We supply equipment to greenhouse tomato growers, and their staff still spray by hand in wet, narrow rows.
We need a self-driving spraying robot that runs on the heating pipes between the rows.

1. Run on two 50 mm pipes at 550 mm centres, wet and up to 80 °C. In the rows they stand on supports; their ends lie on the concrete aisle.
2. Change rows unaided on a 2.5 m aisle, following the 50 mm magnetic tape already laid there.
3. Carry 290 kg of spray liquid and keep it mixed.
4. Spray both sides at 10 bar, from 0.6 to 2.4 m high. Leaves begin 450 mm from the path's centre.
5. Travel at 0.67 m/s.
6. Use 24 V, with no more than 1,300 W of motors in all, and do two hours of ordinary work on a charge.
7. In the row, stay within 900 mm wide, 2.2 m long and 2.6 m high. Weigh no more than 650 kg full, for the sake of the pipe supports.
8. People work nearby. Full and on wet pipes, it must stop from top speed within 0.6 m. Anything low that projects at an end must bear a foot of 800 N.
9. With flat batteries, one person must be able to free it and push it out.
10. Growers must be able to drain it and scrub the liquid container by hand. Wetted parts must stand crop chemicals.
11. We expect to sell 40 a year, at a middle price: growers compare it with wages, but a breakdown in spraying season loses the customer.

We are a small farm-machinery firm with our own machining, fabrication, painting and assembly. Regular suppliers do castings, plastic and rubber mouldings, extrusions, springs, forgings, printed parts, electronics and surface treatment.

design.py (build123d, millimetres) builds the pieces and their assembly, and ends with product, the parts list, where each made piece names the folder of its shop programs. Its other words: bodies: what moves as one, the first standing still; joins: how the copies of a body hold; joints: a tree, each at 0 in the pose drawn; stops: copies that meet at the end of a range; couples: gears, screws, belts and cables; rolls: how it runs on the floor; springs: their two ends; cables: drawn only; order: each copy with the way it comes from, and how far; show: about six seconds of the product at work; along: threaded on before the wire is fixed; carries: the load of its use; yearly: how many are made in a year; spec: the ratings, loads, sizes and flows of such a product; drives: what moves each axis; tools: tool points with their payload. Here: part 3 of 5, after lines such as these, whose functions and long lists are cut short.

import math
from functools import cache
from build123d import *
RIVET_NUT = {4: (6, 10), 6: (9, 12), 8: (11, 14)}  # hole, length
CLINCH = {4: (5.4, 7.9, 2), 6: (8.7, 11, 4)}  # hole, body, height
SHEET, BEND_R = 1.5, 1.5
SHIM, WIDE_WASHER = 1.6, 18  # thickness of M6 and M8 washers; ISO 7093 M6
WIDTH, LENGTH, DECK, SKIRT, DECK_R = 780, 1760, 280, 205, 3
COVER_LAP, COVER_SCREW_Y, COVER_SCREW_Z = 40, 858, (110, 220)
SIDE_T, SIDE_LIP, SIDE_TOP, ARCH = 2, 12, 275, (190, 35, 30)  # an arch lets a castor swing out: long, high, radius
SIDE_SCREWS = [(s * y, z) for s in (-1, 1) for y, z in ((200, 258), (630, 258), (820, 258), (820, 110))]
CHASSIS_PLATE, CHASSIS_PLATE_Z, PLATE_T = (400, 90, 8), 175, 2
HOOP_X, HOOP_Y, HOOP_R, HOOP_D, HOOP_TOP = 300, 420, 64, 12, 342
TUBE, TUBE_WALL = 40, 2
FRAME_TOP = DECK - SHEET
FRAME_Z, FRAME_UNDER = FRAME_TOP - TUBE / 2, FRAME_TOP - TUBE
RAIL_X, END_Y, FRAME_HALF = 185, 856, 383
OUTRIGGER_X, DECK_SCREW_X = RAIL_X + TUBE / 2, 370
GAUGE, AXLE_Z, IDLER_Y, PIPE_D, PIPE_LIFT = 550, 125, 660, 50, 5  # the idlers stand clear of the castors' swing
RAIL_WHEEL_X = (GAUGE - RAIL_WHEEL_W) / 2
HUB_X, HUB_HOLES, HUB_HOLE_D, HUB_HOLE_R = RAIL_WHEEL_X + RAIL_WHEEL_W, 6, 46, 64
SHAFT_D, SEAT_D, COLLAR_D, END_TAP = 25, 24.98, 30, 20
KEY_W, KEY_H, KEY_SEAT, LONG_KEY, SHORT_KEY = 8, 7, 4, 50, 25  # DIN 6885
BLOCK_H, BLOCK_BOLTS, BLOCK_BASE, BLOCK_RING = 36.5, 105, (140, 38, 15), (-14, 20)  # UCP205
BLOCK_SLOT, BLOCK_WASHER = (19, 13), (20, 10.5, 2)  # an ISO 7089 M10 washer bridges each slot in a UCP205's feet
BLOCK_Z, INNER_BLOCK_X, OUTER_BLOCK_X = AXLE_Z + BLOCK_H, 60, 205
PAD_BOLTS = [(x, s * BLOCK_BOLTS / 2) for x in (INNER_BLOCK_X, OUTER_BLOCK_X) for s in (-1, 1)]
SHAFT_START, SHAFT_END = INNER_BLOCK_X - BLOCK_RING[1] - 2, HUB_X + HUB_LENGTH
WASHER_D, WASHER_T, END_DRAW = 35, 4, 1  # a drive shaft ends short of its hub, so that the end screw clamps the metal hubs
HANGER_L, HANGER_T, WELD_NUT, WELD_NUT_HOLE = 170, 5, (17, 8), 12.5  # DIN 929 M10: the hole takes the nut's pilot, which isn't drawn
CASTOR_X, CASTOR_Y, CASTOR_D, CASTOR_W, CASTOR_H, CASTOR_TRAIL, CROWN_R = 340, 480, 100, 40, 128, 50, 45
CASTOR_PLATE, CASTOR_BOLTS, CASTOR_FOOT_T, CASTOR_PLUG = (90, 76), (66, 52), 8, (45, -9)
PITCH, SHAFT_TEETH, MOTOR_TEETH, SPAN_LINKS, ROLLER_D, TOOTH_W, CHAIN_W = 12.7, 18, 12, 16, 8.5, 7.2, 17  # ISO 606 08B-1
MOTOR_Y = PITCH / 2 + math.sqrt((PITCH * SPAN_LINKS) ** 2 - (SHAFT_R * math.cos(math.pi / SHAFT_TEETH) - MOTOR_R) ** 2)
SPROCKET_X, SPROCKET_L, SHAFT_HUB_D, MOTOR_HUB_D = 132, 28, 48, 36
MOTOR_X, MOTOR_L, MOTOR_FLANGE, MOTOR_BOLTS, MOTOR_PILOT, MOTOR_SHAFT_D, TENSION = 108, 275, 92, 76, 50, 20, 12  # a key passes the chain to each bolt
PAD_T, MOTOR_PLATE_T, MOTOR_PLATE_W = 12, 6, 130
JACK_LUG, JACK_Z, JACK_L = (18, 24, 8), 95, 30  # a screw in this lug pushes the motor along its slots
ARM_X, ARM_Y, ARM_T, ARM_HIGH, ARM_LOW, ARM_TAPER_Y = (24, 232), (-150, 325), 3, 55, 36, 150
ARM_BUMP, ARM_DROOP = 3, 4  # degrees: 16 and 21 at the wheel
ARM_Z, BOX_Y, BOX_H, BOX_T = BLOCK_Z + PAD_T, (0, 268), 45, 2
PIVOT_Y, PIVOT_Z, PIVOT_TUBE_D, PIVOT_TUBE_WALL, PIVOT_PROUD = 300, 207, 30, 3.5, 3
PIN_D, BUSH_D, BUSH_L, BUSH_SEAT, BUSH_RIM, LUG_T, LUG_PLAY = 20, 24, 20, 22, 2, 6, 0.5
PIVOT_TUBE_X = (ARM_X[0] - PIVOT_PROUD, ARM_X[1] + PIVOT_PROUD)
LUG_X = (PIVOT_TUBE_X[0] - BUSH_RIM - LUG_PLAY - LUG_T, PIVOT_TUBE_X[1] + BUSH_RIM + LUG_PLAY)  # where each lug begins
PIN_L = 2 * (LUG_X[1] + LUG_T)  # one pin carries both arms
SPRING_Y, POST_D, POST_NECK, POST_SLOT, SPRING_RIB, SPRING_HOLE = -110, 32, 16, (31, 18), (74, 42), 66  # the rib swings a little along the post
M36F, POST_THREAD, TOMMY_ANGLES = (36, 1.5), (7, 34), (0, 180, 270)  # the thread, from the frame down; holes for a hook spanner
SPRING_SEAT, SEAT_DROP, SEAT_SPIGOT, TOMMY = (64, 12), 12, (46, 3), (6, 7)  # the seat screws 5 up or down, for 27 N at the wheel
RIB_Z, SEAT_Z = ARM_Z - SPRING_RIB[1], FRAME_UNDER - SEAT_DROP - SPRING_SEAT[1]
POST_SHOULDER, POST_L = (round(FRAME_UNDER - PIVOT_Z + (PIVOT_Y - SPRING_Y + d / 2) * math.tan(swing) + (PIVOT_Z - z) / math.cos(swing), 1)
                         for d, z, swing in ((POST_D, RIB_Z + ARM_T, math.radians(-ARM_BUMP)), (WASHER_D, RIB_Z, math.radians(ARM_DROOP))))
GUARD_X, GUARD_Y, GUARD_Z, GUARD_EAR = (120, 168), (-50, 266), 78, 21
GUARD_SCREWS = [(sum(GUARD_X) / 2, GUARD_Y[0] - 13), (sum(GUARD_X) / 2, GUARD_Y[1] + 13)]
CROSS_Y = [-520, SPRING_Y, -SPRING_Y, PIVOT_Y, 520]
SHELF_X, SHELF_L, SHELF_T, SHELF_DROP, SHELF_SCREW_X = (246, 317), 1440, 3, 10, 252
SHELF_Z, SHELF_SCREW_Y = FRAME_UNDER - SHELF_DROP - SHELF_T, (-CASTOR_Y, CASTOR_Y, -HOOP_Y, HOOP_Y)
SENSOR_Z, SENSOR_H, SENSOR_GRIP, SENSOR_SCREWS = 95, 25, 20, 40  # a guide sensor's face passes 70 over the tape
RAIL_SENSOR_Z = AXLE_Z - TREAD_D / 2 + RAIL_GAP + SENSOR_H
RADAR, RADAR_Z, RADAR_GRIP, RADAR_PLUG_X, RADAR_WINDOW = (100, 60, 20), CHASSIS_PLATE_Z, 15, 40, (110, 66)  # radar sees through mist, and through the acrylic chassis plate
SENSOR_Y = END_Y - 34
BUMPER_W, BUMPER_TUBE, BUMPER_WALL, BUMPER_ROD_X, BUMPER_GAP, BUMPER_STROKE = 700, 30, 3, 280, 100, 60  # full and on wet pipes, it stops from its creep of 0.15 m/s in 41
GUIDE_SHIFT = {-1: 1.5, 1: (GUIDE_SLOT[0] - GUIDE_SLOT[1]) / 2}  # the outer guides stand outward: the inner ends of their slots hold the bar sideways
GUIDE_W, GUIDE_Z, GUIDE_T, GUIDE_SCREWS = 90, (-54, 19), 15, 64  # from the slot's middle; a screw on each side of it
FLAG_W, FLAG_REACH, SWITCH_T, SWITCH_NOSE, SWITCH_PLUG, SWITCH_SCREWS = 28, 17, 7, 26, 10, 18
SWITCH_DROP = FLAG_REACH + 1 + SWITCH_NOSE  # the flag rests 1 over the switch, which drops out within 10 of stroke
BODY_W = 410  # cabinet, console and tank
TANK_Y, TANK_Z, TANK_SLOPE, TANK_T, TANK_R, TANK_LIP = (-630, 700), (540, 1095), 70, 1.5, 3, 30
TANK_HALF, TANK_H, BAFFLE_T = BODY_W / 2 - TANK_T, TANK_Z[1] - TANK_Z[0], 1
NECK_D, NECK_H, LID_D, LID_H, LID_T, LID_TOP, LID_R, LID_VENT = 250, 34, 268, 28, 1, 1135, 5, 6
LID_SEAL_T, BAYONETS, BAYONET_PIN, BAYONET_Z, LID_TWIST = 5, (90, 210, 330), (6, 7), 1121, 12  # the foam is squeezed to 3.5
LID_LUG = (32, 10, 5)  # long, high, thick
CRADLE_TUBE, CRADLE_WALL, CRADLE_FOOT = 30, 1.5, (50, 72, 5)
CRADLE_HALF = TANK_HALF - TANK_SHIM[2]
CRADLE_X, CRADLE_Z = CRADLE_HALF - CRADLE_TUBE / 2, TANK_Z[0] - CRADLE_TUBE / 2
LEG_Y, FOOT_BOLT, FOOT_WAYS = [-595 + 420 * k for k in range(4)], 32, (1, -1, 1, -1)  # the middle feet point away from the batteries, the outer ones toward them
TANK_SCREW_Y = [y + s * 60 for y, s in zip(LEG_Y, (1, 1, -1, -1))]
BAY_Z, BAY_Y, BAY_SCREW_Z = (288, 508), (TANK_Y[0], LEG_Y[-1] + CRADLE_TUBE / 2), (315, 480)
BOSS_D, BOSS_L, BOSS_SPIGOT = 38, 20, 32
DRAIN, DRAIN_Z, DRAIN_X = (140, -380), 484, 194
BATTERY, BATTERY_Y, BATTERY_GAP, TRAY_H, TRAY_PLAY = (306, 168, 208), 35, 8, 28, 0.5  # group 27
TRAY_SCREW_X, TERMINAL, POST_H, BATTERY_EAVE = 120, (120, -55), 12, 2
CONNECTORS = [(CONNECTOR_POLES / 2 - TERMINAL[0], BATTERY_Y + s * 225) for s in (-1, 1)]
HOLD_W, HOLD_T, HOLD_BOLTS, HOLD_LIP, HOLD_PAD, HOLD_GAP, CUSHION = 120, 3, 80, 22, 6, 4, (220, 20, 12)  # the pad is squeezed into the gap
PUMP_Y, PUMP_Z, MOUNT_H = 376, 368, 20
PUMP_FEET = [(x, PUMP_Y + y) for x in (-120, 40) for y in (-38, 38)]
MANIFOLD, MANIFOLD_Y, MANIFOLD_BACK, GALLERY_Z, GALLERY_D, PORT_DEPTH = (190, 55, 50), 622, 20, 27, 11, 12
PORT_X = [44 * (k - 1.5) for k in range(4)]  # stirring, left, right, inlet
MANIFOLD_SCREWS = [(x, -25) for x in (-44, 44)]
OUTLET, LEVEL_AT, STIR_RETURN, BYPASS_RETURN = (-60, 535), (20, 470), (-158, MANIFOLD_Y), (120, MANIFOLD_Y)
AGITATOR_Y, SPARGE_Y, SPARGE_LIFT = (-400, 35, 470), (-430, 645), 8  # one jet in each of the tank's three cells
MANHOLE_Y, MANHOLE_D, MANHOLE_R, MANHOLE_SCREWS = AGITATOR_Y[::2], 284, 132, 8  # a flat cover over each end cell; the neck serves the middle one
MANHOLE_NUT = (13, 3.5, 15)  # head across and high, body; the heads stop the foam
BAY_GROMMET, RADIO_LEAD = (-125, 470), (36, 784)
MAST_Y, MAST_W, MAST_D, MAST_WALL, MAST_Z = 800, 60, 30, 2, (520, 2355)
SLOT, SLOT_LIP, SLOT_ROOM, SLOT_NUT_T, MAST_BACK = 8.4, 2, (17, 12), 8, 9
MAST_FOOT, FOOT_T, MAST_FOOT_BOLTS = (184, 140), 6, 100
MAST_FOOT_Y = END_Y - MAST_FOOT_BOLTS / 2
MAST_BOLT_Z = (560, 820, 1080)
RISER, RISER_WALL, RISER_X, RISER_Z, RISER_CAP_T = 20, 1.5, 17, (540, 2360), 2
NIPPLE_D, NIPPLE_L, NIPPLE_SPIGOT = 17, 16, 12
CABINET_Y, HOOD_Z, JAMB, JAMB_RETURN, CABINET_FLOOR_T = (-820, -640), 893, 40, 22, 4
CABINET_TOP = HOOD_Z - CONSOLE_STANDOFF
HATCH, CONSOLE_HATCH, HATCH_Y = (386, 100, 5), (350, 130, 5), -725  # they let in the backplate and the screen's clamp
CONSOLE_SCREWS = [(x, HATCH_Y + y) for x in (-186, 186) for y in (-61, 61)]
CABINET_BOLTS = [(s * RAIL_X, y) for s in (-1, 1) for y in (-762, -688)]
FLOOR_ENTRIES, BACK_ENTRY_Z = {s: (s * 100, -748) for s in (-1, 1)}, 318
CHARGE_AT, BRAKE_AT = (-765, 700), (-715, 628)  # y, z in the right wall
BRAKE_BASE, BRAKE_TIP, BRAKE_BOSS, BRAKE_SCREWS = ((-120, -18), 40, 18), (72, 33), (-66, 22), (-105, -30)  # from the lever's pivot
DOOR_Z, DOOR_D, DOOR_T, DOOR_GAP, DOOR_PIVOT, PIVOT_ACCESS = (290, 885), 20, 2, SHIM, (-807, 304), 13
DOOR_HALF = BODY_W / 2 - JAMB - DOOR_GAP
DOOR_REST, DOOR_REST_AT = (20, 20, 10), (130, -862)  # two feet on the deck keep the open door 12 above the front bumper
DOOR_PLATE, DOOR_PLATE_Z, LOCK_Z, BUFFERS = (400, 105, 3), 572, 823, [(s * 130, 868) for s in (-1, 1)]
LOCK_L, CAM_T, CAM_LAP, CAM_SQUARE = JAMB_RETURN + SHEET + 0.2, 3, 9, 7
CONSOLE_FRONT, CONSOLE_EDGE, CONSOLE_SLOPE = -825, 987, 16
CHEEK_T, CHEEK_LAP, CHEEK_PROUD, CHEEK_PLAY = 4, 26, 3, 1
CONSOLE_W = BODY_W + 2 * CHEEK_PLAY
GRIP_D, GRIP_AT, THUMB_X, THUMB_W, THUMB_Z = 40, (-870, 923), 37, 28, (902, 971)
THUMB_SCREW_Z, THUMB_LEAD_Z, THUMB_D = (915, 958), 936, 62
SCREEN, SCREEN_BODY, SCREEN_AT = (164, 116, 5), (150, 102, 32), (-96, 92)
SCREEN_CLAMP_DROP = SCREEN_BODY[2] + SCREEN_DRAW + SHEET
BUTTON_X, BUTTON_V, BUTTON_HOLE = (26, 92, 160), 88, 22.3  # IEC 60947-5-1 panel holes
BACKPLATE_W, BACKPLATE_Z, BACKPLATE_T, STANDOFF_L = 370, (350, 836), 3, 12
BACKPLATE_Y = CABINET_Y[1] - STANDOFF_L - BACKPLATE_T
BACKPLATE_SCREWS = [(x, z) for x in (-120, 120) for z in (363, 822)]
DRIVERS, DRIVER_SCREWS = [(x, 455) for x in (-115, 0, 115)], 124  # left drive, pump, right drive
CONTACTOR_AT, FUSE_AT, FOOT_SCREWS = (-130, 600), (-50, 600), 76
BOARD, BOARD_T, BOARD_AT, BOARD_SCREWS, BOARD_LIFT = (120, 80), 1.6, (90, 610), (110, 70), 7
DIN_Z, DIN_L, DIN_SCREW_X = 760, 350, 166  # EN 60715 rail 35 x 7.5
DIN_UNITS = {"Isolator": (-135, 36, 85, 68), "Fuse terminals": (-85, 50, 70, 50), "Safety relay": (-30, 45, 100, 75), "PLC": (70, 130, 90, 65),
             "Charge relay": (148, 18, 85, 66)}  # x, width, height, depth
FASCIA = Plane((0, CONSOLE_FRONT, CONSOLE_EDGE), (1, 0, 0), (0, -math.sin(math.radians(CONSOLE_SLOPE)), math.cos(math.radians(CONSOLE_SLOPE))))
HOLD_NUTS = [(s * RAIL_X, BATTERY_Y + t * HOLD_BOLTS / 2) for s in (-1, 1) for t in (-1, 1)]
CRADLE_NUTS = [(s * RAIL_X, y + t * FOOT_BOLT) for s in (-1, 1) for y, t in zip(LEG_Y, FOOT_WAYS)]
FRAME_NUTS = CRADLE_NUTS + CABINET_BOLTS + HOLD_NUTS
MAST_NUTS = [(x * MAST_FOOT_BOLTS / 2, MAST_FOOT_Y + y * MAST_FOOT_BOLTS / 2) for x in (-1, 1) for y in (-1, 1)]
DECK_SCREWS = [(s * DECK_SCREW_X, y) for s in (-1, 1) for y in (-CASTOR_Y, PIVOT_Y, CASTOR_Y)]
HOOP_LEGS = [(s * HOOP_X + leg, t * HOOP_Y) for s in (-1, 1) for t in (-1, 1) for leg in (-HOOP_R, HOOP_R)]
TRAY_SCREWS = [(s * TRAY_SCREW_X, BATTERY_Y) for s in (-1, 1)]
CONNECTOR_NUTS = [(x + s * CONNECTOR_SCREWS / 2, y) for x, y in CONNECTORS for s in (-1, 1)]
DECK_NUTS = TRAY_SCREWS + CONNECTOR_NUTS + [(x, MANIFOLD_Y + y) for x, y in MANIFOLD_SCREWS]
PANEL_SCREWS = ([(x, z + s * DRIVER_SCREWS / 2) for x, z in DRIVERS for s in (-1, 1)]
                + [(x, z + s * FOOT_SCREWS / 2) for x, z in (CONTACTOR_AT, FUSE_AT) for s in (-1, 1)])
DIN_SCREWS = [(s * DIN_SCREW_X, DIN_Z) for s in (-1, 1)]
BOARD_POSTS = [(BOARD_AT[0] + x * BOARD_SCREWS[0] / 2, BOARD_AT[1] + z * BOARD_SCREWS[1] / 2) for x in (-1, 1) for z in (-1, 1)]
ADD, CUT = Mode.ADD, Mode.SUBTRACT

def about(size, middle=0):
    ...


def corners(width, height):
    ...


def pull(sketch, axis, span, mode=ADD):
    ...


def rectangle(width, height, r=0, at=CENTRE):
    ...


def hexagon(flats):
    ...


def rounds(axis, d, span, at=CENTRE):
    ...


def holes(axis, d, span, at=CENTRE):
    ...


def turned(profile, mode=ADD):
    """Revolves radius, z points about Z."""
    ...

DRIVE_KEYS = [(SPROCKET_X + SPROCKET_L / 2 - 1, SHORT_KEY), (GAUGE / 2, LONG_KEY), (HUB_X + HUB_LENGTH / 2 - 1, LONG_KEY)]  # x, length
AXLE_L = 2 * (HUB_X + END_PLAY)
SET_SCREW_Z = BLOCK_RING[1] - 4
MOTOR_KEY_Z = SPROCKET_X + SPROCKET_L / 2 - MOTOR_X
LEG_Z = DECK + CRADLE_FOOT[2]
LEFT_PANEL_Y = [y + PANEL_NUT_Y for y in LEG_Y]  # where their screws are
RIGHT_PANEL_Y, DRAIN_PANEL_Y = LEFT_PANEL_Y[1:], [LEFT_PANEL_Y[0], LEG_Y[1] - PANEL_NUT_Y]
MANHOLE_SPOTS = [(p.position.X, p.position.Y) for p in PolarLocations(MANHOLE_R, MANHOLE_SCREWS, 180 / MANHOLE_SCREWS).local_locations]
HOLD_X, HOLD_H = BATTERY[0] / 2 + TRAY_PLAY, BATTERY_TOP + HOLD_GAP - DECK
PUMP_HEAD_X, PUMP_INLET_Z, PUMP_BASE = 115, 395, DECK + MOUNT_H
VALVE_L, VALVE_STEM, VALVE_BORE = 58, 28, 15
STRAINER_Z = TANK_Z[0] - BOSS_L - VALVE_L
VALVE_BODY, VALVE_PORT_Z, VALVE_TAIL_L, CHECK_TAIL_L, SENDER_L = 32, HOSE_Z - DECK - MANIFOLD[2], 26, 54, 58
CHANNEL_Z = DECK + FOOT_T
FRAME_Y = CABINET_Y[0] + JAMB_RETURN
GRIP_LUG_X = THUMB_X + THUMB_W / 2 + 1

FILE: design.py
# ---------------------------------------------------------------- standard fasteners
HEADS = {"ISO4762": {3: (5.5, 3, 2.5), 4: (7, 4, 3), 5: (8.5, 5, 4), 6: (10, 6, 5), 8: (13, 8, 6)},  # across, high, key
         "ISO7380": {4: (7.6, 2.2, 2.5), 5: (9.5, 2.75, 3), 6: (10.5, 3.3, 4)}, "ISO4017": {8: (13, 5.3, 0), 10: (16, 6.4, 0)}}


@cache
def make_screw(standard, d, length):
    wide, high, key = HEADS[standard][d]
    with BuildPart() as part:
        turned([(0, 0), (d / 2, 0), (d / 2, 0.5 - length), (d / 2 - 0.5, -length), (0, -length)])
        if standard == "ISO4017":
            pull(hexagon(wide), "Z", (0, high))
        else:
            shoulder = (wide / 2, high - 0.1 * d) if standard == "ISO4762" else (wide / 2, 0.15 * high)
            crown = [(wide / 2 - 0.1 * d, high)] if standard == "ISO4762" else [(0.38 * wide, 0.68 * high), (0.65 * key, high)]
            turned([(0, 0), (wide / 2, 0), shoulder, *crown, (0, high)])
            pull(hexagon(key), "Z", (0.45 * high, high), CUT)
    return part.part


@cache
def make_tapping_screw(length):
    with BuildPart() as part:
        turned([(0, -length), (0.4, -length), (2.1, 3.4 - length), (2.1, 0), (4, 0), (4, 2), (2.6, 3.5), (0, 3.5)])
        for size in ((4, 0.9), (0.9, 4)):
            pull(rectangle(*size), "Z", (1.8, 3.5), CUT)
    return part.part


@cache
def make_set_screw(length):
    with BuildPart() as part:
        turned([(0, 0), (3, 0), (3, 0.6 - length), (2.4, -length), (0, -length)])
        pull(hexagon(3), "Z", (-3, 0), CUT)
    return part.part


@cache
def make_ring(d, bore, length):
    with BuildPart() as part:
        rounds("Z", d, (0, length))
        holes("Z", bore, (0, length))
    return part.part


@cache
def make_rivet_nut(d):
    hole, length = RIVET_NUT[d]
    with BuildPart() as part:
        rounds("Z", hole, (-length, 0))
        holes("Z", d, (-length, 0))
    return part.part


@cache
def make_clinch_nut(d):
    hole, body, high = CLINCH[d]
    with BuildPart() as part:
        turned([(d / 2, -0.9), (hole / 2, -0.9), (hole / 2, 0), (body / 2, 0), (body / 2, high), (d / 2, high)])
    return part.part


@cache
def make_thin_nut(d, flats, high):
    with BuildPart() as part:
        pull(hexagon(flats), "Z", (0, high))
        holes("Z", d, (0, high))
    return part.part


# ---------------------------------------------------------------- layout, in the order of assembly
X, Y, Z = Vector(1, 0, 0), Vector(0, 1, 0), Vector(0, 0, 1)
SIDES = {"right": 1, "left": -1}
HALF_TURN = {1: Rot(0, 0, 0), -1: Rot(0, 0, 180)}
PLACES, BODIES, JOINS, JOINTS = {}, {"frame": []}, [], []
STOPS, SPRINGS, COUPLES, DRIVES, WHEELS = [], [], [], [], []


def at(x, y, z, up=Z, right=None):
    """A place whose own z points along up."""
    return Plane((x, y, z), right or (Z if abs(up.X) > 0.9 else X), up).location


def listed(vector):
    return [round(v, 3) + 0.0 for v in vector]


class Stage:
    """A bench on which pieces are put together; it may stand turned in the robot."""

    def __init__(self, name="", place=Location(), body="frame"):
        self.name, self.place, self.body, self.steps = name, place, body, []

    def point(self, *xyz):
        return listed((self.place * Pos(*xyz)).position)

    def way(self, vector):
        return listed(Vector(self.point(*vector)) - self.place.position)

    def copy(self, piece, place, body=None):
        PLACES.setdefault(piece, []).append(self.place * place)
        name = f"{piece}-{len(PLACES[piece])}"
        BODIES.setdefault(body or self.body, []).append(name)
        return name

    def step(self, names, way, travel=40):
        """travel is the length of one straight move along way, or that and the moves that follow it."""
        first, *more = travel if isinstance(travel, tuple) else (travel,)
        move = {"path": [self.way(Vector(way) * first), *map(self.way, more)]} if more else {"from": self.way(way), "travel": first}
        self.steps.append({"put": names, **move})
        return names

    def put(self, piece, places, way=None, travel=40, body=None):
        """Copies that come from way, or else from their own +z."""
        names, batches = [], {}
        for place in places if isinstance(places, list) else [places]:
            names.append(self.copy(piece, place, body))
            batches.setdefault(tuple(listed(way or Plane(place).z_dir)), []).append(names[-1])
        for direction, batch in batches.items():
            self.step(batch, direction, travel)
        return names if isinstance(places, list) else names[0]

    def unit(self, parts, way, travel=40):
        """The parts of one unit, as (piece, place, body)."""
        return self.step([self.copy(*part) for part in parts], way, travel)

    def take(self, stage, way, travel):
        self.steps.append({"group": stage.name, "steps": stage.steps})
        self.step(["@" + stage.name], way, travel)

    def joint(self, name, kind, on, place, axis, **more):
        JOINTS.append({"name": name, "type": kind, "on": on, "moves": name, "at": self.point(*place), "axis": listed(axis), **more})


def sided(s, start, length):
    """Where a length along x begins on side s, if it begins at start on the right."""
    return start if s > 0 else -start - length


def join(how, some, others):
    some, others = ([n] if isinstance(n, str) else n for n in (some, others))
    JOINS.extend([a, b, how] for a in some for b in others)


robot = Stage()

# frame: MIG-welded in a jig, then powder coated
right_rail = robot.put("Frame rail", at(RAIL_X, 0, FRAME_Z))
cross_tubes = robot.put("Cross tube", [at(0, y, FRAME_Z) for y in CROSS_Y], Z, 50)
mast_tube = robot.put("Mast cross tube", at(0, END_Y - MAST_FOOT_BOLTS, FRAME_Z), Z, 50)
rails = {1: right_rail, -1: robot.put("Frame rail", at(-RAIL_X, 0, FRAME_Z), -X)}
end_tubes = {-1: robot.put("Front tube", HALF_TURN[-1] * at(0, END_Y, FRAME_Z), -Y), 1: robot.put("Rear tube", at(0, END_Y, FRAME_Z), Y)}
join("weld", [*cross_tubes, mast_tube, *end_tubes.values()], list(rails.values()))
open_ends, shelf_tubes, SPRING_POSTS = [(tube, s, t * END_Y) for t, tube in end_tubes.items() for s in (-1, 1)], [], {}
for s, turn in HALF_TURN.items():
    outriggers = robot.put("Outrigger", [turn * at(OUTRIGGER_X, y, FRAME_Z) for y in (-CASTOR_Y, CASTOR_Y, s * PIVOT_Y)], s * X)
    hoop_tubes = robot.put("Hoop outrigger", [turn * at(OUTRIGGER_X, y, FRAME_Z) for y in (-HOOP_Y, HOOP_Y)], s * X)
    open_ends += [(tube, s, s * y) for tube, y in zip(outriggers + hoop_tubes, (-CASTOR_Y, CASTOR_Y, s * PIVOT_Y, -HOOP_Y, HOOP_Y))]
    shelf_tubes += [(tube, turn * at(SHELF_SCREW_X, y, FRAME_UNDER, -Z)) for tube, y in zip(outriggers[:2] + hoop_tubes, SHELF_SCREW_Y)]
    for y in (-IDLER_Y, IDLER_Y):
        bench = Stage(f"hanger {len(PLACES.get('Hanger', [])) + 1}", turn)
        hanger = bench.put("Hanger", at(RAIL_X, y, BLOCK_Z))
        join("weld", hanger, [rails[s], *bench.put("Weld nut M10", [at(RAIL_X, v, BLOCK_Z + HANGER_T) for v in about(BLOCK_BOLTS, y)], travel=80)])
        robot.take(bench, -Z, 40)
    SPRING_POSTS[s] = robot.put("Spring post", at(s * RAIL_X, SPRING_Y, FRAME_UNDER, -Z))
    join("weld", [*outriggers, *hoop_tubes, SPRING_POSTS[s]], rails[s])
    for y, outrigger in zip((-CASTOR_Y, CASTOR_Y), outriggers):
        post = robot.put("Castor post", turn * at(CASTOR_X, y, CASTOR_H + CASTOR_FOOT_T), -Z)
        join("weld", post, [outrigger, robot.put("Castor foot", turn * at(CASTOR_X, y, CASTOR_H), -Z)])
    for x, carrier in zip(LUG_X, (cross_tubes[CROSS_Y.index(PIVOT_Y)], outriggers[2])):
        join("weld", robot.put("Pivot lug", at(sided(s, x, LUG_T), PIVOT_Y, PIVOT_Z, X, Y), -Z), carrier)
    for piece, x, z in (("Sensor bracket", 0, SENSOR_Z), ("Rail sensor bracket", GAUGE / 2, RAIL_SENSOR_Z)):
        join("weld", robot.put(piece, turn * at(x, END_Y, z), -Z), end_tubes[s])
for name, (tube, s, y) in zip(robot.put("Tube plug 40", [at(s * FRAME_HALF, y, FRAME_Z, s * X) for tube, s, y in open_ends]), open_ends):
    join("press", name, tube)
for name, (x, y) in zip(robot.put("Rivet nut M8", [at(x, y, FRAME_TOP) for x, y in FRAME_NUTS + MAST_NUTS]), FRAME_NUTS + MAST_NUTS):
    join("crimp", name, rails[x // RAIL_X] if abs(x) == RAIL_X else end_tubes[1] if y == END_Y else mast_tube)
for name, (tube, place) in zip(robot.put("Rivet nut M6", [place for tube, place in shelf_tubes]), shelf_tubes):
    join("crimp", name, tube)
robot.put("Shelf spacer", [place for tube, place in shelf_tubes])
for s, turn in HALF_TURN.items():
    robot.put("Cable shelf", turn * at(0, 0, SHELF_Z), -Z, (20, -s * 1650 * Y))
robot.put("Button screw M6x20", [place * Pos(0, 0, SHELF_DROP + SHELF_T) for tube, place in shelf_tubes])


def pillow_block(stage, x, y, way, body):
    """A housed bearing slid on from way, its locking collar outward."""
    s = round(way.X)
    stage.unit([("Pillow block", at(x, y, AXLE_Z, way)), ("Bearing insert", at(x + s * BLOCK_RING[0], y, AXLE_Z, way), body)], way, 170)
    stage.put("Set screw M6x6", at(x + s * SET_SCREW_Z, y, AXLE_Z - SEAT_D / 2 - 6, -Z), travel=15, body=body)


def block_bolts(stage, length, spots, travel=40):
    feet = [at(x, y, BLOCK_Z - BLOCK_BASE[2], -Z) for x, y in spots]
    stage.put("Washer M10", feet, travel=travel)
    stage.put(f"Bolt M10x{length}", [place * Pos(0, 0, BLOCK_WASHER[2]) for place in feet], travel=travel)


def shaft_end(stage, x, y, z, way, body=None, travel=40):
    washer = stage.put("End washer", at(x, y, z, way), travel=travel, body=body)
    stage.put("Bolt M8x20", at(*(Vector(x, y, z) + way * WASHER_T), way), travel=travel, body=body)
    return washer


def key(stage, length, x, y, body):
    stage.put(f"Key 8x7x{length}", at(x, y, AXLE_Z + SEAT_D / 2 - KEY_SEAT, X), Z, 10, body)

# drive modules: mirror images on one pin, so that driving and braking load both wheels alike
for side, s in SIDES.items():
    arm, drive, motor, out = f"{side} arm", f"{side} drive", f"{side} gearmotor", s * X
    module, shaft, guard = (Stage(f"{side} {name}", body=arm) for name in ("drive module", "drive shaft", "guard"))
    swing_arm = module.put("Swing arm" if s > 0 else "Left swing arm", at(0, 0, ARM_Z))
    pivot_tube = module.put("Pivot tube", at(s * PIVOT_TUBE_X[0], PIVOT_Y, PIVOT_Z, out), travel=230)
    pads = module.put("Bearing pad", [at(s * x, 0, BLOCK_Z) for x in (INNER_BLOCK_X, OUTER_BLOCK_X)], -Z)
    arm_box = module.put("Arm box", at(sided(s, 0, sum(ARM_X)), 0, ARM_Z), travel=60)
    motor_plate = module.put("Motor plate", at(sided(s, MOTOR_X, MOTOR_PLATE_T), MOTOR_Y, AXLE_Z, X, Y), -Z)
    join("weld", [pivot_tube, *pads, arm_box, motor_plate], swing_arm)
    jack = at(s * (MOTOR_X - JACK_LUG[0] / 2), MOTOR_Y - MOTOR_PLATE_W / 2, JACK_Z, Y)
    join("weld", module.put("Jack lug", jack, -out), motor_plate)
    spring_rib = module.put("Spring rib", at(0, SPRING_Y, RIB_Z, Z, out), -Z)
    join("weld", [spring_rib, *module.put("Gate plate", [at(s * x, 0, ARM_Z) for x in (GUARD_X[0] - 5, GUARD_X[1] + 5)], -Z)], swing_arm)
    join("crimp", module.put("Rivet nut M6", [at(s * x, y, ARM_Z, -Z) for x, y in GUARD_SCREWS]), swing_arm)
    for x, way in ((PIVOT_TUBE_X[0] - BUSH_RIM, out), (PIVOT_TUBE_X[1] + BUSH_RIM, -out)):
        join("press", module.put("Pivot bush", at(s * x, PIVOT_Y, PIVOT_Z, way), -way), pivot_tube)
    motor_place = at(s * MOTOR_X, MOTOR_Y, AXLE_Z, out)
    gearmotor = module.unit([("Gearmotor", at(s * MOTOR_X, MOTOR_Y, AXLE_Z, out, s * Z)), ("Gearmotor shaft", motor_place, motor)], -out, 70)
    module.put("Washer M8", [motor_place * Pos(x, y, MOTOR_PLATE_T) for x, y in corners(MOTOR_BOLTS, MOTOR_BOLTS)], travel=25)
    module.put("Screw M8x20", [motor_place * Pos(x, y, MOTOR_PLATE_T + SHIM) for x, y in corners(MOTOR_BOLTS, MOTOR_BOLTS)], travel=25)
    module.put("Set screw M6x30", jack * Pos(0, 0, (MOTOR_PLATE_W - MOTOR_FLANGE) / 2 - JACK_L) * Rot(180, 0, 0))
    module.put("Jam nut", jack * Rot(180, 0, 0))
    module.put(f"Key 6x6x{SHORT_KEY}", motor_place * Pos(MOTOR_SHAFT_D / 2 - 3.5, 0, MOTOR_KEY_Z), Z, 10, motor)
    motor_sprocket = module.put("Motor sprocket", at(s * SPROCKET_X, MOTOR_Y, AXLE_Z, out), body=motor)
    module.put("Set screw M6x6", at(s * (SPROCKET_X + SPROCKET_L - 8), MOTOR_Y, AXLE_Z - MOTOR_SHAFT_D / 2 - 6, -Z), travel=20, body=motor)
    shaft.put("Drive shaft", at(s * SHAFT_START, 0, AXLE_Z, out), body=drive)
    key(shaft, SHORT_KEY, s * DRIVE_KEYS[0][0], 0, drive)
    shaft_sprocket = shaft.put("Shaft sprocket", at(s * SPROCKET_X, 0, AXLE_Z, out), -out, 130, drive)
    shaft.put("Set screw M6x10", at(s * (SPROCKET_X + SPROCKET_L - 8), 0, AXLE_Z - SEAT_D / 2 - 10, -Z), travel=20, body=drive)
    pillow_block(shaft, s * INNER_BLOCK_X, 0, -out, drive)
    pillow_block(shaft, s * OUTER_BLOCK_X, 0, out, drive)
    module.take(shaft, -Z, 100)
    block_bolts(module, 30, [(s * x, y) for x, y in PAD_BOLTS])
    chain = module.copy("Chain", at(s * (SPROCKET_X + TOOTH_W / 2), 0, AXLE_Z))
    module.steps.append({"put": [chain], "in_place": "wound"})
    join("weld", guard.put("Chain guard", at(sided(s, 0, sum(GUARD_X)), 0, ARM_Z)),
         [guard.put(piece, at(sided(s, x, SHEET), 0, AXLE_Z), way) for piece, x, way in (("Inner guard", GUARD_X[0] - SHEET, -out), ("Outer guard", GUARD_X[1], out))])
    module.take(guard, -Z, 110)
    module.put("Button screw M6x12", [at(s * x, y, ARM_Z - SHEET, -Z) for x, y in GUARD_SCREWS])
    module.put("Drive spacer", at(s * (OUTER_BLOCK_X + BLOCK_RING[1]), 0, AXLE_Z, out), travel=130, body=drive)
    key(module, LONG_KEY, s * DRIVE_KEYS[1][0], 0, drive)
    module.unit([(piece, at(s * RAIL_WHEEL_X, 0, AXLE_Z, out), drive) for piece in ("Traction hub", "Traction tyre")], out, 140)
    key(module, LONG_KEY, s * DRIVE_KEYS[2][0], 0, drive)
    hub, tyre = module.unit([(piece, at(s * HUB_X, 0, AXLE_Z, out), drive) for piece in ("Wheel hub", "Tyre")], out, 70)
    shaft_end(module, s * SHAFT_END, 0, AXLE_Z, out, drive)
    spring = module.put("Arm spring", at(s * RAIL_X, SPRING_Y, RIB_Z + ARM_T), travel=110)
    robot.put("Spring seat", at(s * RAIL_X, SPRING_Y, FRAME_UNDER - SEAT_DROP, -Z), travel=150)
    robot.put("Seat screw", at(s * RAIL_X, SPRING_Y - M36F[0] / 2 - 10, SEAT_Z + SPRING_SEAT[1] / 2, -Y), travel=20)
    robot.take(module, -Z, 260)
    droop_stop = shaft_end(robot, s * RAIL_X, SPRING_Y, FRAME_UNDER - POST_L, -Z)
    robot.joint(arm, "hinge", "frame", (s * RAIL_X, PIVOT_Y, PIVOT_Z), X, range=[-ARM_BUMP, ARM_DROOP])
    robot.joint(drive, "hinge", arm, (s * GAUGE / 2, 0, AXLE_Z), X)
    robot.joint(motor, "hinge", arm, (s * MOTOR_X, MOTOR_Y, AXLE_Z), X)
    STOPS += [{"joint": arm, "at": -ARM_BUMP, "between": [spring_rib, SPRING_POSTS[s]]}, {"joint": arm, "at": ARM_DROOP, "between": [spring_rib, droop_stop]}]
    SPRINGS.append({"copy": spring, "from": [arm, [s * RAIL_X, SPRING_Y, RIB_Z + ARM_T]], "to": ["frame", [s * RAIL_X, SPRING_Y, SEAT_Z]]})
    COUPLES.append({"follows": motor, "drive": drive, "between": [motor_sprocket, shaft_sprocket], "belt": chain})
    # 1.27 N m x 25 x 0.9 x 18/12, less the chain's loss; full and on the floor it needs 22 to gain 0.3 m/s2, and as much to turn on the spot
    DRIVES.append({"joint": drive, "by": gearmotor, "rated": 42, "peak": 84, "speed": 480, "brake": True})
    WHEELS.append([drive, tyre])
robot.put("Pivot pin", at(-PIN_L / 2, PIVOT_Y, PIVOT_Z, X), travel=PIN_L + 20)  # with a side cover off, it draws out sideways
for s in (-1, 1):
    shaft_end(robot, s * PIN_L / 2, PIVOT_Y, PIVOT_Z, s * X)

# idler axles, castors, sensors and the bumper's guides
for end, t in (("front", -1), ("rear", 1)):
    idler, y = f"{end} idler", t * IDLER_Y
    axle = Stage(f"{end} axle")
    axle.put("Idler axle", at(-AXLE_L / 2, y, AXLE_Z, X), body=idler)
    for s in (-1, 1):
        pillow_block(axle, s * RAIL_X, y, s * X, idler)
        axle.put("Idler spacer", at(s * (RAIL_X + BLOCK_RING[1]), y, AXLE_Z, s * X), travel=120, body=idler)
        key(axle, LONG_KEY, s * GAUGE / 2, y, idler)
        axle.put("Rail wheel", at(s * RAIL_WHEEL_X, y, AXLE_Z, s * X), travel=90, body=idler)
        shaft_end(axle, s * AXLE_L / 2, y, AXLE_Z, s * X, idler)
    robot.take(axle, -Z, 220)
    block_bolts(robot, 35, [(s * RAIL_X, v) for s in (-1, 1) for v in about(BLOCK_BOLTS, y)], 150)
    robot.joint(idler, "hinge", "frame", (0, y, AXLE_Z), X)
    for side, s in SIDES.items():
        swivel, roller, x, y = f"{end} {side} swivel", f"{end} {side} castor", s * CASTOR_X, t * CASTOR_Y
        castor = robot.unit([("Castor plate", at(x, y, CASTOR_H, Z, s * X)), ("Castor fork", at(x, y, CASTOR_H), swivel),
                             ("Castor wheel", at(x, y - CASTOR_TRAIL, CASTOR_D / 2, X), roller)], -Z, 140)
        robot.put("Screw M8x12", [at(x + u, y + v, CASTOR_H - 4, -Z) for u, v in corners(*CASTOR_BOLTS)], travel=120)
        robot.joint(swivel, "hinge", "frame", (x, y, CASTOR_H), Z)
        robot.joint(roller, "hinge", swivel, (x, y - CASTOR_TRAIL, CASTOR_D / 2), X)
        WHEELS.append([roller, castor[2]])
    for piece, x, z in (("Guide sensor", 0, SENSOR_Z), ("Rail sensor", GAUGE / 2, RAIL_SENSOR_Z)):
        robot.put(piece, HALF_TURN[t] * at(x, SENSOR_Y, z), -Z)
        robot.put("Screw M5x25", [HALF_TURN[t] * at(u, SENSOR_Y, z - SENSOR_GRIP, -Z) for u in about(SENSOR_SCREWS, x)])
    robot.put("Radar", HALF_TURN[t] * at(0, END_Y, RADAR_Z, Y))
    robot.put("Screw M5x20", [HALF_TURN[t] * at(x, END_Y + RADAR_GRIP, RADAR_Z, Y) for x in about(SENSOR_SCREWS)])
(FLAG_Y, GUIDE_Y), ROD_XS, BUMPER_GUIDES = about(TUBE + 2 * GUIDE_T, END_Y), (-BUMPER_ROD_X, BUMPER_ROD_X), {}
for end, turn in HALF_TURN.items():
    guide_places = [turn * at(s * (BUMPER_ROD_X + GUIDE_SHIFT[t]), END_Y + t * TUBE / 2, FRAME_Z, t * Y, -t * X) for t in (-1, 1) for s in (-1, 1)]
    guide_screws = [place * Pos(x, 0, 0) for place in guide_places for x in about(GUIDE_SCREWS)]
    join("crimp", robot.put("Rivet nut M8", guide_screws), end_tubes[end])
    BUMPER_GUIDES[end] = robot.put("Bumper guide", guide_places)
    robot.put("Washer M8", [place * Pos(0, 0, GUIDE_T) for place in guide_screws])
    robot.put("Screw M8x30", [place * Pos(0, 0, GUIDE_T + SHIM) for place in guide_screws])
    switch_places = [place * Pos(0, -SWITCH_DROP, GUIDE_T) * Rot(0, 0, -90) for place in guide_places[:2]]
    robot.put("Bumper switch", switch_places)
    robot.put("Long tapping screw", [place * Pos(0, y, SWITCH_T) for place in switch_places for y in about(SWITCH_SCREWS)])

# deck with the pump, hoops, covers and bumper
bench = Stage("deck")
deck = bench.put("Deck", at(0, 0, DECK))
join("press", bench.put("Clinch nut M6", [at(x, y, FRAME_TOP, -Z) for x, y in DECK_NUTS]
                        + [at(s * (WIDTH / 2 - 2 * SHEET), y, z, -s * X) for s in (-1, 1) for y, z in SIDE_SCREWS]), deck)
bench.put("Grommet", at(*BAY_GROMMET, FRAME_TOP), travel=10)
bench.put("Lead grommet", at(*RADIO_LEAD, FRAME_TOP), travel=10)
pump = Stage("pump")  # screwed on from below while the deck is off
pump.put("Pump", at(0, PUMP_Y, PUMP_BASE))
pump.put("Pump mount", [at(x, y, DECK) for x, y in PUMP_FEET], -Z)
bench.take(pump, Z, 40)
bench.put("Screw M6x10", [at(x, y, FRAME_TOP, -Z) for x, y in PUMP_FEET], travel=200)
robot.take(bench, Z, 220)
robot.put("Tapping screw", [at(x, y, DECK) for x, y in DECK_SCREWS])
robot.put("Hoop", [at(s * HOOP_X, t * HOOP_Y, FRAME_UNDER + TUBE_WALL) for s in (-1, 1) for t in (-1, 1)], travel=50)
robot.put("Screw M8x16", [at(x, y, FRAME_UNDER, -Z) for x, y in HOOP_LEGS])
front_cover = robot.put("End cover", at(0, -LENGTH / 2, DECK), -Y, 50)
robot.put("End cover", HALF_TURN[-1] * at(0, -LENGTH / 2, DECK), Y, 50)
robot.put("Tapping screw", [at(s * WIDTH / 2, t * COVER_SCREW_Y, z, s * X) for s in (-1, 1) for t in (-1, 1) for z in COVER_SCREW_Z])
join("glue", robot.put("Chassis plate", at(0, -LENGTH / 2, CHASSIS_PLATE_Z, -Y)), front_cover)  # on adhesive tape
for s, turn in HALF_TURN.items():
    x = WIDTH / 2 - SHEET + SIDE_T
    robot.put("Side cover", turn * at(x, 0, DECK), s * X)
    robot.put("Button screw M6x12", [turn * at(x, y, z, X) for y, z in SIDE_SCREWS])
ROD_Y = GUIDE_Y + BUMPER_GAP
BAR_Y, BUMPER_BARS = ROD_Y + WASHER_T, {}
for t, bumper in ((1, "rear bumper"), (-1, "front bumper")):
    bench, guides = Stage(bumper, HALF_TURN[t], bumper), BUMPER_GUIDES[t]
    bumper_bar = BUMPER_BARS[t] = bench.put("Bumper bar", at(0, BAR_Y + BUMPER_TUBE / 2, FRAME_Z))
    bench.put("End washer", [at(x, BAR_Y, FRAME_Z, -Y) for x in ROD_XS])
    rods = bench.put("Bumper rod", [at(x, ROD_Y, FRAME_Z, -Y) for x in ROD_XS])
    bench.put("Screw M8x20", [at(x, BAR_Y + BUMPER_WALL, FRAME_Z, Y) for x in ROD_XS], travel=50)
    join("press", bench.put("Bumper plug", [at(s * BUMPER_W / 2, BAR_Y + BUMPER_TUBE / 2, FRAME_Z, s * X) for s in (-1, 1)]), bumper_bar)
    join("glue", bench.put("Bumper strip", at(0, BAR_Y + BUMPER_TUBE, FRAME_Z), Y), bumper_bar)
    for name, x in zip(bench.put("Bumper spring", [at(x, ROD_Y, FRAME_Z, -Y) for x in ROD_XS], travel=190), ROD_XS):
        SPRINGS.append({"copy": name, "from": [bumper, bench.point(x, ROD_Y, FRAME_Z)], "to": ["frame", bench.point(x, GUIDE_Y, FRAME_Z)]})
    robot.take(bench, t * Y, 90)
    flag_places = [HALF_TURN[t] * at(x, FLAG_Y, FRAME_Z, -Y) for x in ROD_XS]
    flags = robot.put("Bumper flag", flag_places, travel=(45, -260 * Z), body=bumper)
    robot.put("Bolt M8x20", [place * Pos(0, 0, WASHER_T) for place in flag_places], travel=(45, -260 * Z), body=bumper)
    robot.joint(bumper, "slide", "frame", (0, t * BAR_Y, FRAME_Z), -t * Y, range=[0, BUMPER_STROKE])
    STOPS += [{"joint": bumper, "at": 0, "between": [flags[0], guides[0]]}, {"joint": bumper, "at": BUMPER_STROKE, "between": [rods[0], guides[2]]}]

# bay: battery tray and manifold
BATTERY_OFFSET = (BATTERY[1] + BATTERY_GAP) / 2
robot.put("Battery tray", at(0, BATTERY_Y, DECK))
robot.put("Button screw M6x12", [at(x, y, DECK + SHEET) for x, y in TRAY_SCREWS])
for spot in CONNECTORS:
    robot.unit([(piece, at(*spot, DECK)) for piece in ("Battery socket", "Battery plug")], Z)
robot.put("Button screw M6x12", [at(x, y, DECK + 3) for x, y in CONNECTOR_NUTS], travel=130)
bench, MANIFOLD_TOP = Stage("manifold"), DECK + MANIFOLD[2]
bench.put("Manifold", at(0, MANIFOLD_Y, DECK))
valve_places = [at(x, MANIFOLD_Y, MANIFOLD_TOP, Z, right) for x, right in zip(PORT_X, (Y, X, X))]
bench.put("Solenoid valve", valve_places)
bench.put("Valve tail", [place * at(0, VALVE_BODY / 2, VALVE_PORT_Z, Y) for place in valve_places])
SENSOR_PORT = (0, MANIFOLD_Y + MANIFOLD_BACK - MANIFOLD[1], DECK + GALLERY_Z)
bench.put("Pressure sensor", at(*SENSOR_PORT, -Y))
bench.put("Pressure filter", at(PORT_X[3], MANIFOLD_Y, MANIFOLD_TOP))
bench.put("Regulator", at(MANIFOLD[0] / 2, MANIFOLD_Y, DECK + GALLERY_Z, X))
bench.put("Gauge", at(-MANIFOLD[0] / 2, MANIFOLD_Y, DECK + GALLERY_Z, -X))
robot.take(bench, Z, 250)
robot.put("Wide washer", [at(x, MANIFOLD_Y + y, MANIFOLD_TOP) for x, y in MANIFOLD_SCREWS])
robot.put("Screw M6x60", [at(x, MANIFOLD_Y + y, MANIFOLD_TOP + SHIM) for x, y in MANIFOLD_SCREWS], travel=70)

# cradle: MIG-welded, then powder coated
bench, LEG_MIDDLE = Stage("cradle"), (LEG_Y[0] + LEG_Y[-1]) / 2
cradle_rails = {1: bench.put("Cradle rail", at(CRADLE_X, LEG_MIDDLE, CRADLE_Z))}
ties = bench.put("Cradle cross tube", [at(0, y, CRADLE_Z) for y in LEG_Y])
cradle_rails[-1] = bench.put("Cradle rail", at(-CRADLE_X, LEG_MIDDLE, CRADLE_Z, Z, -X), -X)
join("weld", ties, list(cradle_rails.values()))
cradle_legs = {}
for s, rail in cradle_rails.items():
    cradle_legs[s] = bench.put("Cradle leg", [at(s * CRADLE_X, y, LEG_Z, Z, s * X) for y in LEG_Y], -Z)
    join("weld", cradle_legs[s], rail)
    for leg, foot in zip(cradle_legs[s], bench.put("Cradle foot", [at(s * RAIL_X, y, DECK, Z, t * X) for y, t in zip(LEG_Y, FOOT_WAYS)], -Z)):
        join("weld", leg, foot)
PANEL_Y = {1: RIGHT_PANEL_Y + DRAIN_PANEL_Y, -1: LEFT_PANEL_Y}
for s, rail in cradle_rails.items():
    join("crimp", bench.put("Rivet nut M6", [at(s * CRADLE_HALF, y, CRADLE_Z, s * X) for y in TANK_SCREW_Y]), rail)
    join("press", bench.put("Tube plug 30", at(s * CRADLE_X, LEG_Y[0] - CRADLE_TUBE / 2, CRADLE_Z, -Y)), rail)
    for leg, leg_y in zip(cradle_legs[s], LEG_Y):
        join("crimp", bench.put("Rivet nut M4", [at(s * CRADLE_HALF, y, z, s * X) for y in PANEL_Y[s] if abs(y - leg_y) < CRADLE_TUBE for z in BAY_SCREW_Z]), leg)
robot.take(bench, Z, 260)
robot.put("Screw M8x20", [at(x, y, LEG_Z) for x, y in CRADLE_NUTS], travel=290)

# tank: TIG-welded and leak-tested
bench, SOCKET_Z = Stage("tank"), TANK_Z[0] - BOSS_L
tank_floor = bench.put("Tank floor", at(0, 0, TANK_Z[0]))
join("weld", bench.put("Tank boss", [at(x, y, SOCKET_Z) for x, y in (OUTLET, LEVEL_AT, BYPASS_RETURN, DRAIN)], -Z), tank_floor)
pipe, SPARGE_X, SPARGE_Z = Stage("sparge pipe"), STIR_RETURN[0], TANK_Z[0] + TANK_T + SPARGE_LIFT + RISER / 2
sparge_pipe = pipe.put("Sparge pipe", at(SPARGE_X, 0, SPARGE_Z))
jet_places = [at(SPARGE_X + RISER / 2, y, SPARGE_Z, X) for y in AGITATOR_Y]
sparge_inlet = pipe.put("Riser boss", at(*STIR_RETURN, SPARGE_Z - RISER / 2, -Z))
join("weld", [sparge_inlet, *pipe.put("Riser boss", jet_places), *pipe.put("Riser cap", [at(SPARGE_X, y, SPARGE_Z, t * Y) for y, t in zip(SPARGE_Y, (-1, 1))])], sparge_pipe)
bench.take(pipe, Z, 570)
join("weld", sparge_inlet, tank_floor)
tank_sides = [bench.put("Tank side", at(x, 0, TANK_Z[0]), way) for x, way in ((TANK_HALF, X), (-BODY_W / 2, -X))]
join("weld", tank_sides, tank_floor)
join("weld", bench.put("Tank baffle", [at(0, y, TANK_Z[0] + TANK_T) for y in LEG_Y[1:3]], travel=570), [tank_floor, sparge_pipe, *tank_sides])
tank_roof = bench.put("Tank roof", at(0, 0, TANK_Z[1]), travel=110)
neck = bench.put("Tank neck", at(0, 0, TANK_Z[1]))
join("weld", tank_roof, [tank_floor, *tank_sides, neck])
neck_pins = bench.put("Neck pin", [Rot(0, 0, a) * at(NECK_D / 2, 0, BAYONET_Z, X) for a in BAYONETS])
neck_rim = bench.put("Neck rim", at(0, 0, TANK_Z[1] + NECK_H))
join("weld", [*neck_pins, neck_rim], neck)
bench.put("Agitator", [place * Pos(0, 0, NIPPLE_L) for place in jet_places], travel=(100, 620 * Z))  # through the neck and the hatches
nut_places, COVER_Z = [at(u, y + v, TANK_Z[1]) for y in MANHOLE_Y for u, v in MANHOLE_SPOTS], TANK_Z[1] + MANHOLE_NUT[1]
join("crimp", bench.put("Hatch nut", nut_places), tank_roof)
for y in MANHOLE_Y:
    cover = Stage(f"hatch cover {len(PLACES.get('Hatch cover', [])) + 1}")
    join("glue", cover.put("Hatch cover", at(0, y, COVER_Z)), cover.put("Lid seal", at(0, y, COVER_Z - LID_SEAL_T), -Z))
    bench.take(cover, Z, 40)
bench.put("Hatch screw", [place * Pos(0, 0, MANHOLE_NUT[1] + TANK_T) for place in nut_places])
STIR_Z = SPARGE_Z - RISER / 2 - NIPPLE_L
bench.put("Stirring tail", at(*STIR_RETURN, STIR_Z, -Z))
bench.put("Return tail", at(*BYPASS_RETURN, SOCKET_Z, -Z))
bench.put("Level sensor", at(*LEVEL_AT, SOCKET_Z, -Z))


def ball_valve(stage, name, place, turned_by):
    plug = place * Pos(0, 0, VALVE_STEM)
    parts = stage.unit([("Ball valve", place), ("Valve lever", plug * Rot(0, turned_by, 0), name)], Plane(place).z_dir)
    stage.joint(name, "hinge", "frame", tuple(plug.position), Plane(place).y_dir, range=[-turned_by, 90 - turned_by], holds_by=parts)


ball_valve(bench, "shut-off valve", at(*OUTLET, SOCKET_Z, -Z), 0)
bench.put("Strainer", at(*OUTLET, STRAINER_Z, -Z))
robot.take(bench, Z, 260)
robot.put("Tank shim", [at(s * CRADLE_HALF, y, CRADLE_Z, s * X) for s in (-1, 1) for y in TANK_SCREW_Y], -Z)
robot.put("Button screw M6x16", [at(s * BODY_W / 2, y, CRADLE_Z, s * X) for s in (-1, 1) for y in TANK_SCREW_Y])
for s, turn in HALF_TURN.items():  # a battery gets its post fuse and its post cover on the bench, and slides in from the left
    bench, place = Stage(f"battery {1 + (s < 0)}"), Pos(0, BATTERY_Y, DECK + SHEET) * turn * Pos(0, -BATTERY_OFFSET, 0)
    battery = bench.put("Battery", place)
    for piece, x in (("Post fuse", -TERMINAL[0]), ("Post cover", TERMINAL[0])):
        join("clamp", bench.put(piece, place * Pos(x, TERMINAL[1], BATTERY[2])), battery)
    if s < 0:  # takes up the play between the two
        join("glue", bench.put("Battery cushion", place * at(0, BATTERY[1] / 2, BATTERY[2] - 12, Y)), battery)
    robot.take(bench, -X, 400)
for s, turn in HALF_TURN.items():
    bench, place = Stage(f"battery clamp {1 + (s < 0)}"), Pos(0, BATTERY_Y, DECK) * turn
    join("glue", bench.put("Battery clamp", place), bench.put("Battery pad", place * at(HOLD_X - 12, 0, HOLD_H, -Z, Y)))
    robot.take(bench, s * X, 90)
    robot.put("Bolt M8x16", [at(x, y, DECK + HOLD_T) for x, y in HOLD_NUTS if s * x > 0], travel=(25, s * 60 * X))
robot.put("Drain elbow", at(*DRAIN, SOCKET_Z, -Z), travel=(40, 160 * X))
for piece, x, s in (("Left panel", -CRADLE_HALF - SHEET, -1), ("Right panel", CRADLE_HALF, 1), ("Drain panel", CRADLE_HALF, 1)):
    robot.put(piece, at(x, 0, DECK), s * X, 20)
robot.put("Button screw M4x8", [at(s * (CRADLE_HALF + SHEET), y, z, s * X) for s in (-1, 1) for y in PANEL_Y[s] for z in BAY_SCREW_Z], travel=15)
ball_valve(robot, "drain valve", at(DRAIN_X, DRAIN[1], DRAIN_Z, X), 90)
robot.put("Rear panel", at(0, BAY_Y[1], DECK), Y)
robot.put("Tapping screw", [at(s * CRADLE_X, BAY_Y[1] + SHEET, z + 12, Y) for s in (-1, 1) for z in BAY_SCREW_Z])
bench = Stage("lid", body="lid")
lid, LUG_R = bench.put("Tank lid", at(0, 0, LID_TOP - LID_T, -Z)), math.sqrt((LID_D / 2 - LID_T) ** 2 - (LID_LUG[0] / 2) ** 2) - LID_LUG[2]
lid_lugs = bench.put("Lid lug", [Rot(0, 0, a) * at(LUG_R, 0, BAYONET_Z, X, Y) for a in BAYONETS], -Z)
join("weld", lid_lugs, lid)
lid_seal = bench.put("Lid seal", at(0, 0, LID_TOP - LID_T - LID_SEAL_T), -Z)
join("glue", lid_seal, lid)
robot.take(bench, Z, 40)
robot.steps[-1]["turn"] = {"at": [0, 0, LID_TOP], "axis": listed(Z), "angle": LID_TWIST}
LID_ROUND = round(360 / len(BAYONETS) - math.degrees(math.atan2(LID_LUG[0] / 2, LUG_R) + math.asin(BAYONET_PIN[0] / 2 / LUG_R)), 1)
# Only the bayonet's twist is a joint, from its stop to the next pin; anywhere past LID_TWIST the lid lifts off
robot.joint("lid", "hinge", "frame", (0, 0, LID_TOP), Z, range=[0, LID_ROUND], holds_by=[lid_seal, neck_rim])
STOPS += [{"joint": "lid", "at": angle, "between": [lid_lugs[0], pin]} for angle, pin in zip((0, LID_ROUND), neck_pins)]

# cabinet: floor, door frame and header are TIG-welded in all round
bench, (FRONT, BACK), JAMB_X = Stage("cabinet"), CABINET_Y, BODY_W / 2 - JAMB
cabinet, cabinet_floor = bench.put("Cabinet", at(0, BACK, DECK)), bench.put("Cabinet floor", at(0, BACK, DECK), -Z)
door_frame, header = bench.put("Door frame", at(0, FRAME_Y, DECK), travel=620), bench.put("Cabinet header", at(0, 0, CABINET_TOP))
join("weld", [cabinet_floor, door_frame, header], cabinet)
join("weld", door_frame, [cabinet_floor, header])
join("press", bench.put("Standoff M5x12", [at(x, BACK, z, -Y) for x, z in BACKPLATE_SCREWS], Y, 20), cabinet)
join("snap", bench.put("Back entry", at(0, BACK, BACK_ENTRY_Z, -Y), travel=10), cabinet)
for side, s in SIDES.items():
    join("snap", bench.put(f"{side.title()} entry", at(*FLOOR_ENTRIES[s], DECK), travel=620), cabinet_floor)
brake_place = at(BODY_W / 2, *BRAKE_AT, X)
brake_lever = bench.unit([("Brake base", brake_place), ("Brake lever", brake_place, "brake release")], X)
bench.put("Button screw M5x10", [brake_place * Pos(x, 0, -SHEET) * Rot(180, 0, 0) for x in BRAKE_SCREWS], travel=(150, -150 * Y))
bench.joint("brake release", "hinge", "frame", (BODY_W / 2 + BRAKE_BASE[2] / 2, *BRAKE_AT), Y, range=[0, 90], holds_by=brake_lever)
robot.take(bench, Z, 830)
robot.put("Screw M8x16", [at(x, y, DECK + CABINET_FLOOR_T) for x, y in CABINET_BOLTS], travel=640)

bench = Stage("backplate")


def on_panel(x, z, out=0):
    return at(x, BACKPLATE_Y - out, z, -Y)


backplate = bench.put("Backplate", on_panel(0, BACKPLATE_Z[0]))
join("press", bench.put("Standoff M3x10", [on_panel(x, z, -BACKPLATE_T) for x, z in BOARD_POSTS], Y, 20), backplate)
join("press", bench.put("Clinch nut M4", [at(x, BACKPLATE_Y + BACKPLATE_T, z, Y) for x, z in PANEL_SCREWS + DIN_SCREWS], travel=20), backplate)
bench.put("Motor driver", [on_panel(*p) for p in DRIVERS])
bench.put("Contactor", on_panel(*CONTACTOR_AT))
bench.put("Fuse block", on_panel(*FUSE_AT))
bench.put("Button screw M4x8", [on_panel(x, z, 3) for x, z in PANEL_SCREWS])
din_rail = bench.put("DIN rail", on_panel(0, DIN_Z))
bench.put("Button screw M4x8", [on_panel(x, z, 1) for x, z in DIN_SCREWS])
for name, (x, *size) in DIN_UNITS.items():
    join("clamp", bench.put(name, on_panel(x, DIN_Z), X, DIN_L), din_rail)
bench.put("Output board", on_panel(*BOARD_AT, BOARD_LIFT))
bench.put("Screw M3x8", [on_panel(x, z, BOARD_LIFT + BOARD_T) for x, z in BOARD_POSTS])
robot.take(bench, -Y, (30, 560 * Z))
robot.put("Button screw M5x10", [on_panel(x, z) for x, z in BACKPLATE_SCREWS], travel=200)
robot.unit([(piece, at(BODY_W / 2, *CHARGE_AT, X)) for piece in ("Charge socket", "Charge cap")], X)
robot.put("Lock nut", at(BODY_W / 2 - SHEET, *CHARGE_AT, -X), travel=(100, -150 * Y))
join("glue", robot.put("Console seal", at(0, (FRONT + BACK) / 2, CABINET_TOP + SHEET)), header)

# console: hood, floor, cheeks and grips are TIG-welded
bench, NORMAL = Stage("console"), FASCIA.z_dir
hood, console_floor = bench.put("Console hood", at(0, CONSOLE_FRONT, HOOD_Z)), bench.put("Console floor", at(0, 0, HOOD_Z), -Z)
join("weld", console_floor, hood)
join("press", bench.put("Standoff M5x5", [at(x, y, HOOD_Z + SHEET, -Z) for x, y in CONSOLE_SCREWS], Z, (20, 420 * X)), console_floor)

for s, x in ((1, CONSOLE_W / 2), (-1, -CONSOLE_W / 2 - CHEEK_T)):
    cheek = bench.put("Console cheek", at(x, CONSOLE_FRONT, HOOD_Z), s * X)
    grip_lug = bench.put("Grip lug", at(s * (GRIP_LUG_X + CHEEK_T / 2), *GRIP_AT), -Y)
    join("weld", [cheek, grip_lug], [hood, bench.put("Grip", at(s * CONSOLE_W / 2, *GRIP_AT, -s * X), -Y, 60)])
    join("weld", cheek, console_floor)
for s in (-1, 1):
    bench.unit([(piece, at(s * THUMB_X, CONSOLE_FRONT, THUMB_LEAD_Z, -Y)) for piece in ("Thumb switch", "Thumb rocker")], -Y, 70)
bench.put("Button screw M4x8", [at(s * THUMB_X, CONSOLE_FRONT + SHEET, z, Y) for s in (-1, 1) for z in THUMB_SCREW_Z], travel=(60, -100 * Z))


def on_fascia(u, v, out=0, under=False):
    return FASCIA.location * Pos(u, v, out) * Rot(180 * under, 0, 0)


bench.unit([(piece, on_fascia(*SCREEN_AT)) for piece in ("Screen", "Screen glass")], NORMAL, 50)
bench.put("Screen clamp", on_fascia(*SCREEN_AT, -SCREEN_CLAMP_DROP), -NORMAL, (35, -130 * Z))
bench.put("Button screw M4x8", [on_fascia(SCREEN_AT[0], v, -SCREEN_CLAMP_DROP, True) for v in about(60, SCREEN_AT[1])], travel=(15, -130 * Z))
for x, name, base, top, kind, span in zip(BUTTON_X, ("start", "power", "emergency stop"), ("Start button", "Power switch", "Stop button"),
                                          ("Start cap", "Power knob", "Stop mushroom"), ("slide", "hinge", "slide"), ([-3, 0], [0, 90], [-4, 0])):
    parts = bench.unit([(base, on_fascia(x, BUTTON_V)), (top, on_fascia(x, BUTTON_V), name)], NORMAL)
    bench.put("Contact block", on_fascia(x, BUTTON_V, -SHEET, True), travel=25)
    bench.joint(name, kind, "frame", tuple(on_fascia(x, BUTTON_V).position), NORMAL, range=span, holds_by=parts)
robot.take(bench, Z, 240)
for x, y in CONSOLE_SCREWS:  # through the door's opening
    robot.put("Button screw M5x10", at(x, y, CABINET_TOP, -Z), travel=(30, Vector(-x, HATCH_Y - 50 - y), -60 * Z, -100 * Y))

# door: it lets down on two friction pivots until it lies on two rubber feet; nylon washers at 1.5 kN hold 8 N m against its 5.5
bench, lock_place, CAM_Y = Stage("door", body="door"), at(0, FRONT, LOCK_Z, -Y), FRONT + LOCK_L + CAM_T
door = bench.put("Door", at(0, FRONT, sum(DOOR_Z) / 2, Y))
join("press", bench.put("Clinch nut M6", [at(s * (DOOR_HALF - DOOR_T), *DOOR_PIVOT, -s * X) for s in (-1, 1)]), door)
friction = bench.put("Friction washer", [at(s * DOOR_HALF, *DOOR_PIVOT, s * X) for s in (-1, 1)])
join("glue", [*friction, bench.put("Door seal", at(0, FRONT + DOOR_T, DECK), Y), bench.put("Door plate", at(0, FRONT, DOOR_PLATE_Z, -Y))], door)  # on adhesive tape
bench.put("Door buffer", [at(x, FRONT + DOOR_T, z, Y) for x, z in BUFFERS])
bench.put("Button screw M4x8", [at(x, FRONT, z, -Y) for x, z in BUFFERS])
lock = bench.unit([("Lock", lock_place), ("Lock knob", lock_place, "lock")], -Y)
bench.put("Lock nut", at(0, FRONT + DOOR_T, LOCK_Z, Y))
bench.put("Lock cam", at(0, CAM_Y, LOCK_Z, -Y), Y, body="lock")
bench.put("Washer M4", at(0, CAM_Y, LOCK_Z, Y), body="lock")
bench.put("Button screw M4x8", at(0, CAM_Y + 0.8, LOCK_Z, Y), body="lock")
robot.take(bench, -Z, (CAM_LAP + 0.5, -100 * Y))
for side, s in SIDES.items():
    bench, x = Stage(f"{side} door pivot", body="door"), JAMB_X + SHEET
    bench.put("Screw M6x12", at(s * (x + SHIM), *DOOR_PIVOT, s * X))
    bench.put("Pivot washer", at(s * x, *DOOR_PIVOT, s * X), -s * X)
    robot.take(bench, s * X, 70)
door_rests = robot.put("Door rest", [at(s * DOOR_REST_AT[0], DOOR_REST_AT[1], DECK) for s in (-1, 1)])
join("glue", door_rests, deck)
EDGE = (DOOR_PIVOT[0] - DOOR_REST_AT[1] + DOOR_REST[1] / 2, DOOR_PIVOT[1] - DECK - DOOR_REST[2])
DOOR_OPEN = round(90 + math.degrees(math.atan2(EDGE[1], EDGE[0]) - math.asin((DOOR_PIVOT[0] - FRONT) / math.hypot(*EDGE))), 1)
robot.joint("door", "hinge", "frame", (0, *DOOR_PIVOT), X, range=[0, DOOR_OPEN], after={"lock": 90}, holds_by=[friction[0], cabinet])
robot.joint("lock", "hinge", "door", (0, FRONT, LOCK_Z), Y, range=[0, 90], holds_by=lock)
STOPS += [{"joint": "door", "at": 0, "between": ["Door buffer-1", door_frame]}, {"joint": "door", "at": DOOR_OPEN, "between": [door, door_rests[0]]}]

# mast: the post, and the two risers with their clamp bars, are TIG-welded
bench, profile, boom = Stage("mast"), Stage("mast profile"), Stage("risers")
join("weld", bench.put("Mast foot", at(0, MAST_FOOT_Y, DECK)), bench.put("Mast post", at(0, MAST_Y, CHANNEL_Z)))
profile.put("Mast", at(0, MAST_Y, MAST_Z[0]))
for z in MAST_BOLT_Z[::-1]:
    profile.put("Slot nut", at(0, MAST_Y + SLOT_LIP, z, Y), -Z, z - MAST_Z[0] + 20)
bench.take(profile, Y, 60)
